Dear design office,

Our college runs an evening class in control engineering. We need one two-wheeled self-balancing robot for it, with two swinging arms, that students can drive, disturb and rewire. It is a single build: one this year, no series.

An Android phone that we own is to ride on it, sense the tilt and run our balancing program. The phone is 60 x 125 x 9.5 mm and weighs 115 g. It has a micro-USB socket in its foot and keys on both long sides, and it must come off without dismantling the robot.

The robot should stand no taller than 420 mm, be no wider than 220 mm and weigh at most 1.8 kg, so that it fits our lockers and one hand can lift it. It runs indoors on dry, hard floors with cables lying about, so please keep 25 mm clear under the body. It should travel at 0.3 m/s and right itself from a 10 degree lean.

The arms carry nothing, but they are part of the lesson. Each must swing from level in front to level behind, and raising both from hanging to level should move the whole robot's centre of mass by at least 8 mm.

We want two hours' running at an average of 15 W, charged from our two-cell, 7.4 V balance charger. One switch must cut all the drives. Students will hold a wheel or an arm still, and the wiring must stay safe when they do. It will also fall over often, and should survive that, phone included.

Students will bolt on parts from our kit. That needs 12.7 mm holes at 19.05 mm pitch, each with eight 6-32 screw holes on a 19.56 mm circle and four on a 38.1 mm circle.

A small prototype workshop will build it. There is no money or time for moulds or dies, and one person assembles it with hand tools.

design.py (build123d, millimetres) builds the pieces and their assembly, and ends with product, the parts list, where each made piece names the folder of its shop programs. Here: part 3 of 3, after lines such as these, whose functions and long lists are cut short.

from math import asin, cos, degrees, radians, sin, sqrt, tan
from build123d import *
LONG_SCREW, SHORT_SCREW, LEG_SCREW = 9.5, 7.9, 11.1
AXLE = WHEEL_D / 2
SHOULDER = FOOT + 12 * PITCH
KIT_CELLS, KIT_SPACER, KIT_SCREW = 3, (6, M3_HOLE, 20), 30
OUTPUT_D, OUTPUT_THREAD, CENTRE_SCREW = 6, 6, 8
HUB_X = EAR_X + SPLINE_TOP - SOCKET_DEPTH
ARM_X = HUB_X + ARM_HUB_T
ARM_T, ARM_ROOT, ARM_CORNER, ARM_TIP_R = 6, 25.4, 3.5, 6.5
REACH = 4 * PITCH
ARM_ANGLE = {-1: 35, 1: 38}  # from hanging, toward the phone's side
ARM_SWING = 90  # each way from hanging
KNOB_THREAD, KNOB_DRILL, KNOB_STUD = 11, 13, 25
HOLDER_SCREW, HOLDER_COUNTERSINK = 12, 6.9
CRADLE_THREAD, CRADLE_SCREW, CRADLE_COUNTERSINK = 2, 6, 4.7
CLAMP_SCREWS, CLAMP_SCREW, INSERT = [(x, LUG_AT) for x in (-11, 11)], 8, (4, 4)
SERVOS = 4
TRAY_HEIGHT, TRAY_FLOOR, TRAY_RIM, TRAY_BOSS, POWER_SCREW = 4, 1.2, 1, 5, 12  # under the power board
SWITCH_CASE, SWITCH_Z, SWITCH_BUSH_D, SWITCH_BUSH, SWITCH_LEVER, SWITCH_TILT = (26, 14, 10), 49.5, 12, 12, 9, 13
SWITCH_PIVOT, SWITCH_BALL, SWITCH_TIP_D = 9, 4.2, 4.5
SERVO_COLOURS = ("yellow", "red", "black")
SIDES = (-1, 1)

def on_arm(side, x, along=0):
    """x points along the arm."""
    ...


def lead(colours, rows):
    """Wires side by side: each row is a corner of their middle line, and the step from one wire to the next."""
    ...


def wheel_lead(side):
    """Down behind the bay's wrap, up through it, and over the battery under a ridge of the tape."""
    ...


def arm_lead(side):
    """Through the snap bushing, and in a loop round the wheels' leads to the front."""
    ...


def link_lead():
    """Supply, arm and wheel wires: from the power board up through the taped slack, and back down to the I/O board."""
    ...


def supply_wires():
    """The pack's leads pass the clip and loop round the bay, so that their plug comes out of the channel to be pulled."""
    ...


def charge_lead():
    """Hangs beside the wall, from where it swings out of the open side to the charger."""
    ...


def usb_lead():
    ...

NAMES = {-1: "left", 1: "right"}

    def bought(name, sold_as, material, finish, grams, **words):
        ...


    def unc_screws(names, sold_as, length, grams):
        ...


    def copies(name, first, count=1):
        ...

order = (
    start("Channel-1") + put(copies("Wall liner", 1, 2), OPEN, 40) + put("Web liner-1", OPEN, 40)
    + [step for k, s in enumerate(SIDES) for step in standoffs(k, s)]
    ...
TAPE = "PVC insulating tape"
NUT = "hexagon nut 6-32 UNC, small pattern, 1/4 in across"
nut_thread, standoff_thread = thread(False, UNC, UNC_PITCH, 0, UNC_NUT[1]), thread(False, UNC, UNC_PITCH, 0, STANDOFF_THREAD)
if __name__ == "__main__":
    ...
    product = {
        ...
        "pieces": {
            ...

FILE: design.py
            **bought("Board spacer", "round nylon spacer for a no. 6 screw, 6.35 x 2", "pa66", "white plastic", 0.05),
            **bought("Kit spacer", "round aluminium spacer for an M3 screw, 6 x 20", "aluminium", "aluminium", 1),
            **bought("USB socket", "USB socket, micro-AB, for boards", "stainless steel 304", "nickel", 0.3),
            **bought("USB plug", "USB plug, micro, moulded on a 2.8 mm OTG cable", "pvc", "black plastic", 2),
            **bought("Snap bushing", "nylon snap bushing for a 12.7 mm hole, 9.5 bore", "pa66", "black plastic", 0.5),
            **bought("Grommet", "rubber grommet for a 12.7 mm hole, 9.5 bore, 2.6 mm panel", "rubber", "black rubber", 0.4, flexible=True),
            **bought("Domed grommet", "rubber grommet, domed and slit, for a 12.7 mm hole, 3.2 bore", "rubber", "black rubber", 0.9, flexible=True),
            **bought("Battery lining", TAPE, "pvc", "black plastic", 1.8, flexible=True),
            **bought("Battery bond", "double-sided stretch-release adhesive tape, 0.4 thick", "acrylic foam", "white plastic", 1, flexible=True),
            **bought("Battery tape", TAPE, "pvc", "black plastic", 1.2, flexible=True),
            **bought("Cover strap", "hook-and-loop strap, 16 x 200, with adhesive on its inside", "pa6", "black plastic", 2, flexible=True),
            **bought("Shoulder tape", TAPE, "pvc", "black plastic", 0.2, flexible=True),
            **bought("Top wrap", TAPE, "pvc", "black plastic", 0.5, flexible=True),
            **bought("Middle wrap", TAPE, "pvc", "black plastic", 0.5, flexible=True),
            **bought("Bay wrap", TAPE, "pvc", "black plastic", 0.3, flexible=True),
            **unc_screws(("Block screw", "Post screw", "Standoff screw", "Plate screw", "Arm screw", "Wheel screw", "Board screw"), "socket cap screw 6-32 UNC x 3/8", LONG_SCREW, 1.1),
            **unc_screws(("Bearing plate screw",), "socket cap screw 6-32 UNC x 5/16", SHORT_SCREW, 1),
            **unc_screws(("Side plate screw",), "socket cap screw 6-32 UNC x 7/16", LEG_SCREW, 1.2),
            **unc_screws(("Low block screw", "End plate screw"), "button head socket screw 6-32 UNC x 5/16", SHORT_SCREW, 0.7),
            **unc_screws(("Servo screw", "Clip screw"), "button head socket screw 6-32 UNC x 3/8", LONG_SCREW, 0.8),
            **bought("Servo nut", NUT, "steel", "zinc steel", 0.5, threads=nut_thread),
            **bought("Clip nut", NUT, "steel", "zinc steel", 0.5, threads=nut_thread),
            "Clamp screw": {"bought": f"ISO4762 M3x{CLAMP_SCREW}", "finish": "zinc steel"},
            "Clamp insert": {"bought": f"INSERT M3x{INSERT[1]}"},
            "Power board screw": {"bought": f"ISO4762 M{CRADLE_THREAD}x{POWER_SCREW}", "finish": "zinc steel"},
            "Centre screw": {"bought": f"ISO4762 M3x{CENTRE_SCREW}", "finish": "zinc steel"},
            "Knob stud": {"bought": f"ROD M4x{KNOB_STUD}"},
            "Holder screw": {"bought": f"ISO10642 M3x{HOLDER_SCREW}"},
            "Holder nut": {"bought": "ISO10511 M3"},
            "Kit screw": {"bought": f"ISO10642 M3x{KIT_SCREW}"},
            "Kit nut": {"bought": "ISO10511 M3"},
            "Cradle screw": {"bought": f"ISO10642 M{CRADLE_THREAD}x{CRADLE_SCREW}", "finish": "zinc steel"},
        },
        "bodies": {
            "body": ["Channel-1"],
            **{f"{NAMES[s]} wheel": [f"{name}-{k + 1}" for name in ("Wheel servo output", "Hub shaft", "Bearing inner ring", "Centre screw", "Wheel disc", "Tyre", "Clamp ring")] + copies("Wheel screw", 4 * k + 1, 4)
               for k, s in enumerate(SIDES)},
            **{f"{NAMES[s]} arm": [f"{name}-{k + 1}" for name in ("Arm servo output", "Arm hub", "Arm", "Knob stud")] + [f"Centre screw-{k + 3}"]
               + copies("Arm screw", 4 * k + 1, 4) + copies("Knob", 2 * k + 1, 2) for k, s in enumerate(SIDES)},
            "switch lever": ["Switch lever-1"],
        },
        # Metal threads take thread-locker, and the wheel screws, in polycarbonate, a nylon patch; neither is listed
        "joins": [
            *[[liner, "Channel-1", "glue"] for liner in ("Wall liner-1", "Wall liner-2", "Web liner-1")],
            *[[f"Bearing outer ring-{n}", f"Bearing plate-{n}", "press"] for n in (1, 2)],
            *[[f"Tyre-{n}", f"Wheel disc-{n}", "press"] for n in (1, 2)],  # stretched on, and held by its own tension
            *[[f"Snap bushing-{n}", wall, "snap"] for n in (1, 2) for wall in ("Channel-1", f"Wall liner-{n}")],
            ["Snap bushing-3", "End plate-2", "snap"],
            *[[f"{hub}-{n}", f"{kind} servo output-{n}", "press"] for hub, kind in (("Hub shaft", "Wheel"), ("Arm hub", "Arm")) for n in (1, 2)],
            ["Phone pad-1", "Phone cradle-1", "glue"], *[[insert, "Phone cradle-1", "press"] for insert in copies("Clamp insert", 1, 2)],
            ["Link socket-1", "IO board-1", "solder"], ["USB socket-1", "IO board-1", "solder"], ["Servo header-1", "Power board-1", "solder"], ["Link header-1", "Power board-1", "solder"],
            ["Plug guide-1", "Power board-1", "glue"],
            # Plugs hold by their spring contacts, and pull off by hand
            *[[name, "Servo header-1", "press"] for name in copies("Servo plug", 1, SERVOS)], ["Link plug-1", "Link socket-1", "press"], ["Battery plug-1", "Battery connector-1", "press"],
            ["USB plug-1", "USB socket-1", "press"], ["USB plug-2", "Phone-1", "press"],
            ["Battery protector-1", "Battery-1", "glue"],  # soldered to the tabs and taped down by the pack's maker
            ["Battery bond-1", "Web liner-1", "glue"], ["Battery-1", "Battery bond-1", "glue"],
            *[["Battery lining-1", liner, "glue"] for liner in ("Web liner-1", "Wall liner-1", "Wall liner-2")],
            ["Battery tape-1", "Battery-1", "glue"], *[[tape, f"Wall liner-{n}", "glue"] for tape in ("Battery tape-1", "Shoulder tape-1") for n in (1, 2)],
            *[[wrap, "Wall liner-2", "glue"] for wrap in ("Top wrap-1", "Middle wrap-1")],  # by their loose ends; the bay's wrap sticks to its wires alone
            *[[strap, part, "glue"] for strap in copies("Cover strap", 1, 2) for part in ("Channel-1", "Battery cover-1")],  # to the web and the cover's face alone
        ],
        "joints": [
            *[{"name": f"{NAMES[s]} wheel", "type": "hinge", "on": "body", "moves": f"{NAMES[s]} wheel", "at": [s * HUB_X, 0, AXLE], "axis": [1, 0, 0]} for s in SIDES],
            *[{"name": f"{NAMES[s]} shoulder", "type": "hinge", "on": "body", "moves": f"{NAMES[s]} arm", "at": [s * HUB_X, 0, SHOULDER], "axis": [1, 0, 0],
               "range": [-ARM_SWING - ARM_ANGLE[s], ARM_SWING - ARM_ANGLE[s]]} for s in SIDES],
            {"name": "main switch", "type": "hinge", "on": "body", "moves": "switch lever", "at": [0, 0, SWITCH_Z - SWITCH_PIVOT], "axis": [1, 0, 0], "range": [0, 2 * SWITCH_TILT],
             "holds_by": ["Switch lever-1", "Switch bush-1"]},  # by the snap spring inside the switch
        ],
        # Rated at a third of stall; speeds are those without load
        "drives": [
            *[{"joint": f"{NAMES[s]} wheel", "by": [f"Wheel servo case-{k + 1}", f"Wheel servo output-{k + 1}"], "rated": 0.78, "peak": 2.35, "speed": 402, "brake": False} for k, s in enumerate(SIDES)],
            *[{"joint": f"{NAMES[s]} shoulder", "by": [f"Arm servo case-{k + 1}", f"Arm servo output-{k + 1}"], "rated": 0.22, "peak": 0.67, "speed": 400, "brake": False} for k, s in enumerate(SIDES)],
        ],
        # The hands are weights and carry nothing
        "tools": [{"on": f"Arm-{k + 1}", "at": list(on_arm(s, ARM_X + ARM_T / 2, REACH).position), "payload_kg": 0} for k, s in enumerate(SIDES)],
        "balances": True,
        "rolls": {"along": [0, -1, 0], "wheels": [[f"{NAMES[s]} wheel", f"Tyre-{k + 1}"] for k, s in enumerate(SIDES)]},
        # Rails
        #   7.4 V, 2 A in use, 10 A peak: battery with its protection board, XT30, main switch, 1.5 mm2 wires, power board, 12 A fuse, 2200 uF; the switch cuts all four drives
        #   four servo branches from that rail, on 0.33 mm2 wire (7 A), each behind a resettable fuse: 1.1 A for a wheel, 0.75 A for an arm; they trip at twice that, below stall
        #   7 V, 0.6 A: from that rail through a Schottky diode, a resettable 1 A fuse and the link lead to the I/O board; another wire reports the battery's voltage through 30k
        #   5 V, 2 A: step-down converter on the I/O board; 3.3 V, 0.1 A: its regulator, for the processor
        #   5 V, 0.5 A for the phone: through a current-limiting switch, which is on only while the I/O board is the USB host
        #   charging: by a balance charger outside the robot, on the charge plug, with the switch off
        # Drives and sensors
        #   wheel servos (driver inside, 3 A peak each): own leads through the grommets and over the battery to rows 3 and 4 of the power board's header
        #   arm servos (driver and potentiometer inside, 2 A peak each): own leads through the snap bushings to rows 1 and 2
        #   pulses: four outputs of the I/O board, by the link lead (supply, battery voltage, ground, two arms, two wheels), whose one keyed plug fits nowhere else
        #   gyroscope, accelerometer and the gamepad's radio: in the phone, by the USB lead through the domed grommet
        "cables": [
            *[w for s in SIDES for rows in (wheel_lead(s), arm_lead(s)) for w in lead(SERVO_COLOURS, rows)],
            *link_lead(), *supply_wires(), *charge_lead(), usb_lead(),
        ],
        "order": order,
        "show": [
            {"move": {"roll": 160, "left shoulder": -90, "right shoulder": -93}, "seconds": 1.5},
            {"move": {"roll": -120, "left shoulder": 45, "right shoulder": 42}, "seconds": 2},
            {"move": {"roll": 60, "left shoulder": -115, "right shoulder": 10}, "seconds": 1.3},
            {"move": {"roll": 0, "left shoulder": 0, "right shoulder": 0}, "seconds": 1.2},
        ],
        "spec": {"grams": 1400, "volts": 7.4, "watts": 15, "run_hours": 2},
    }
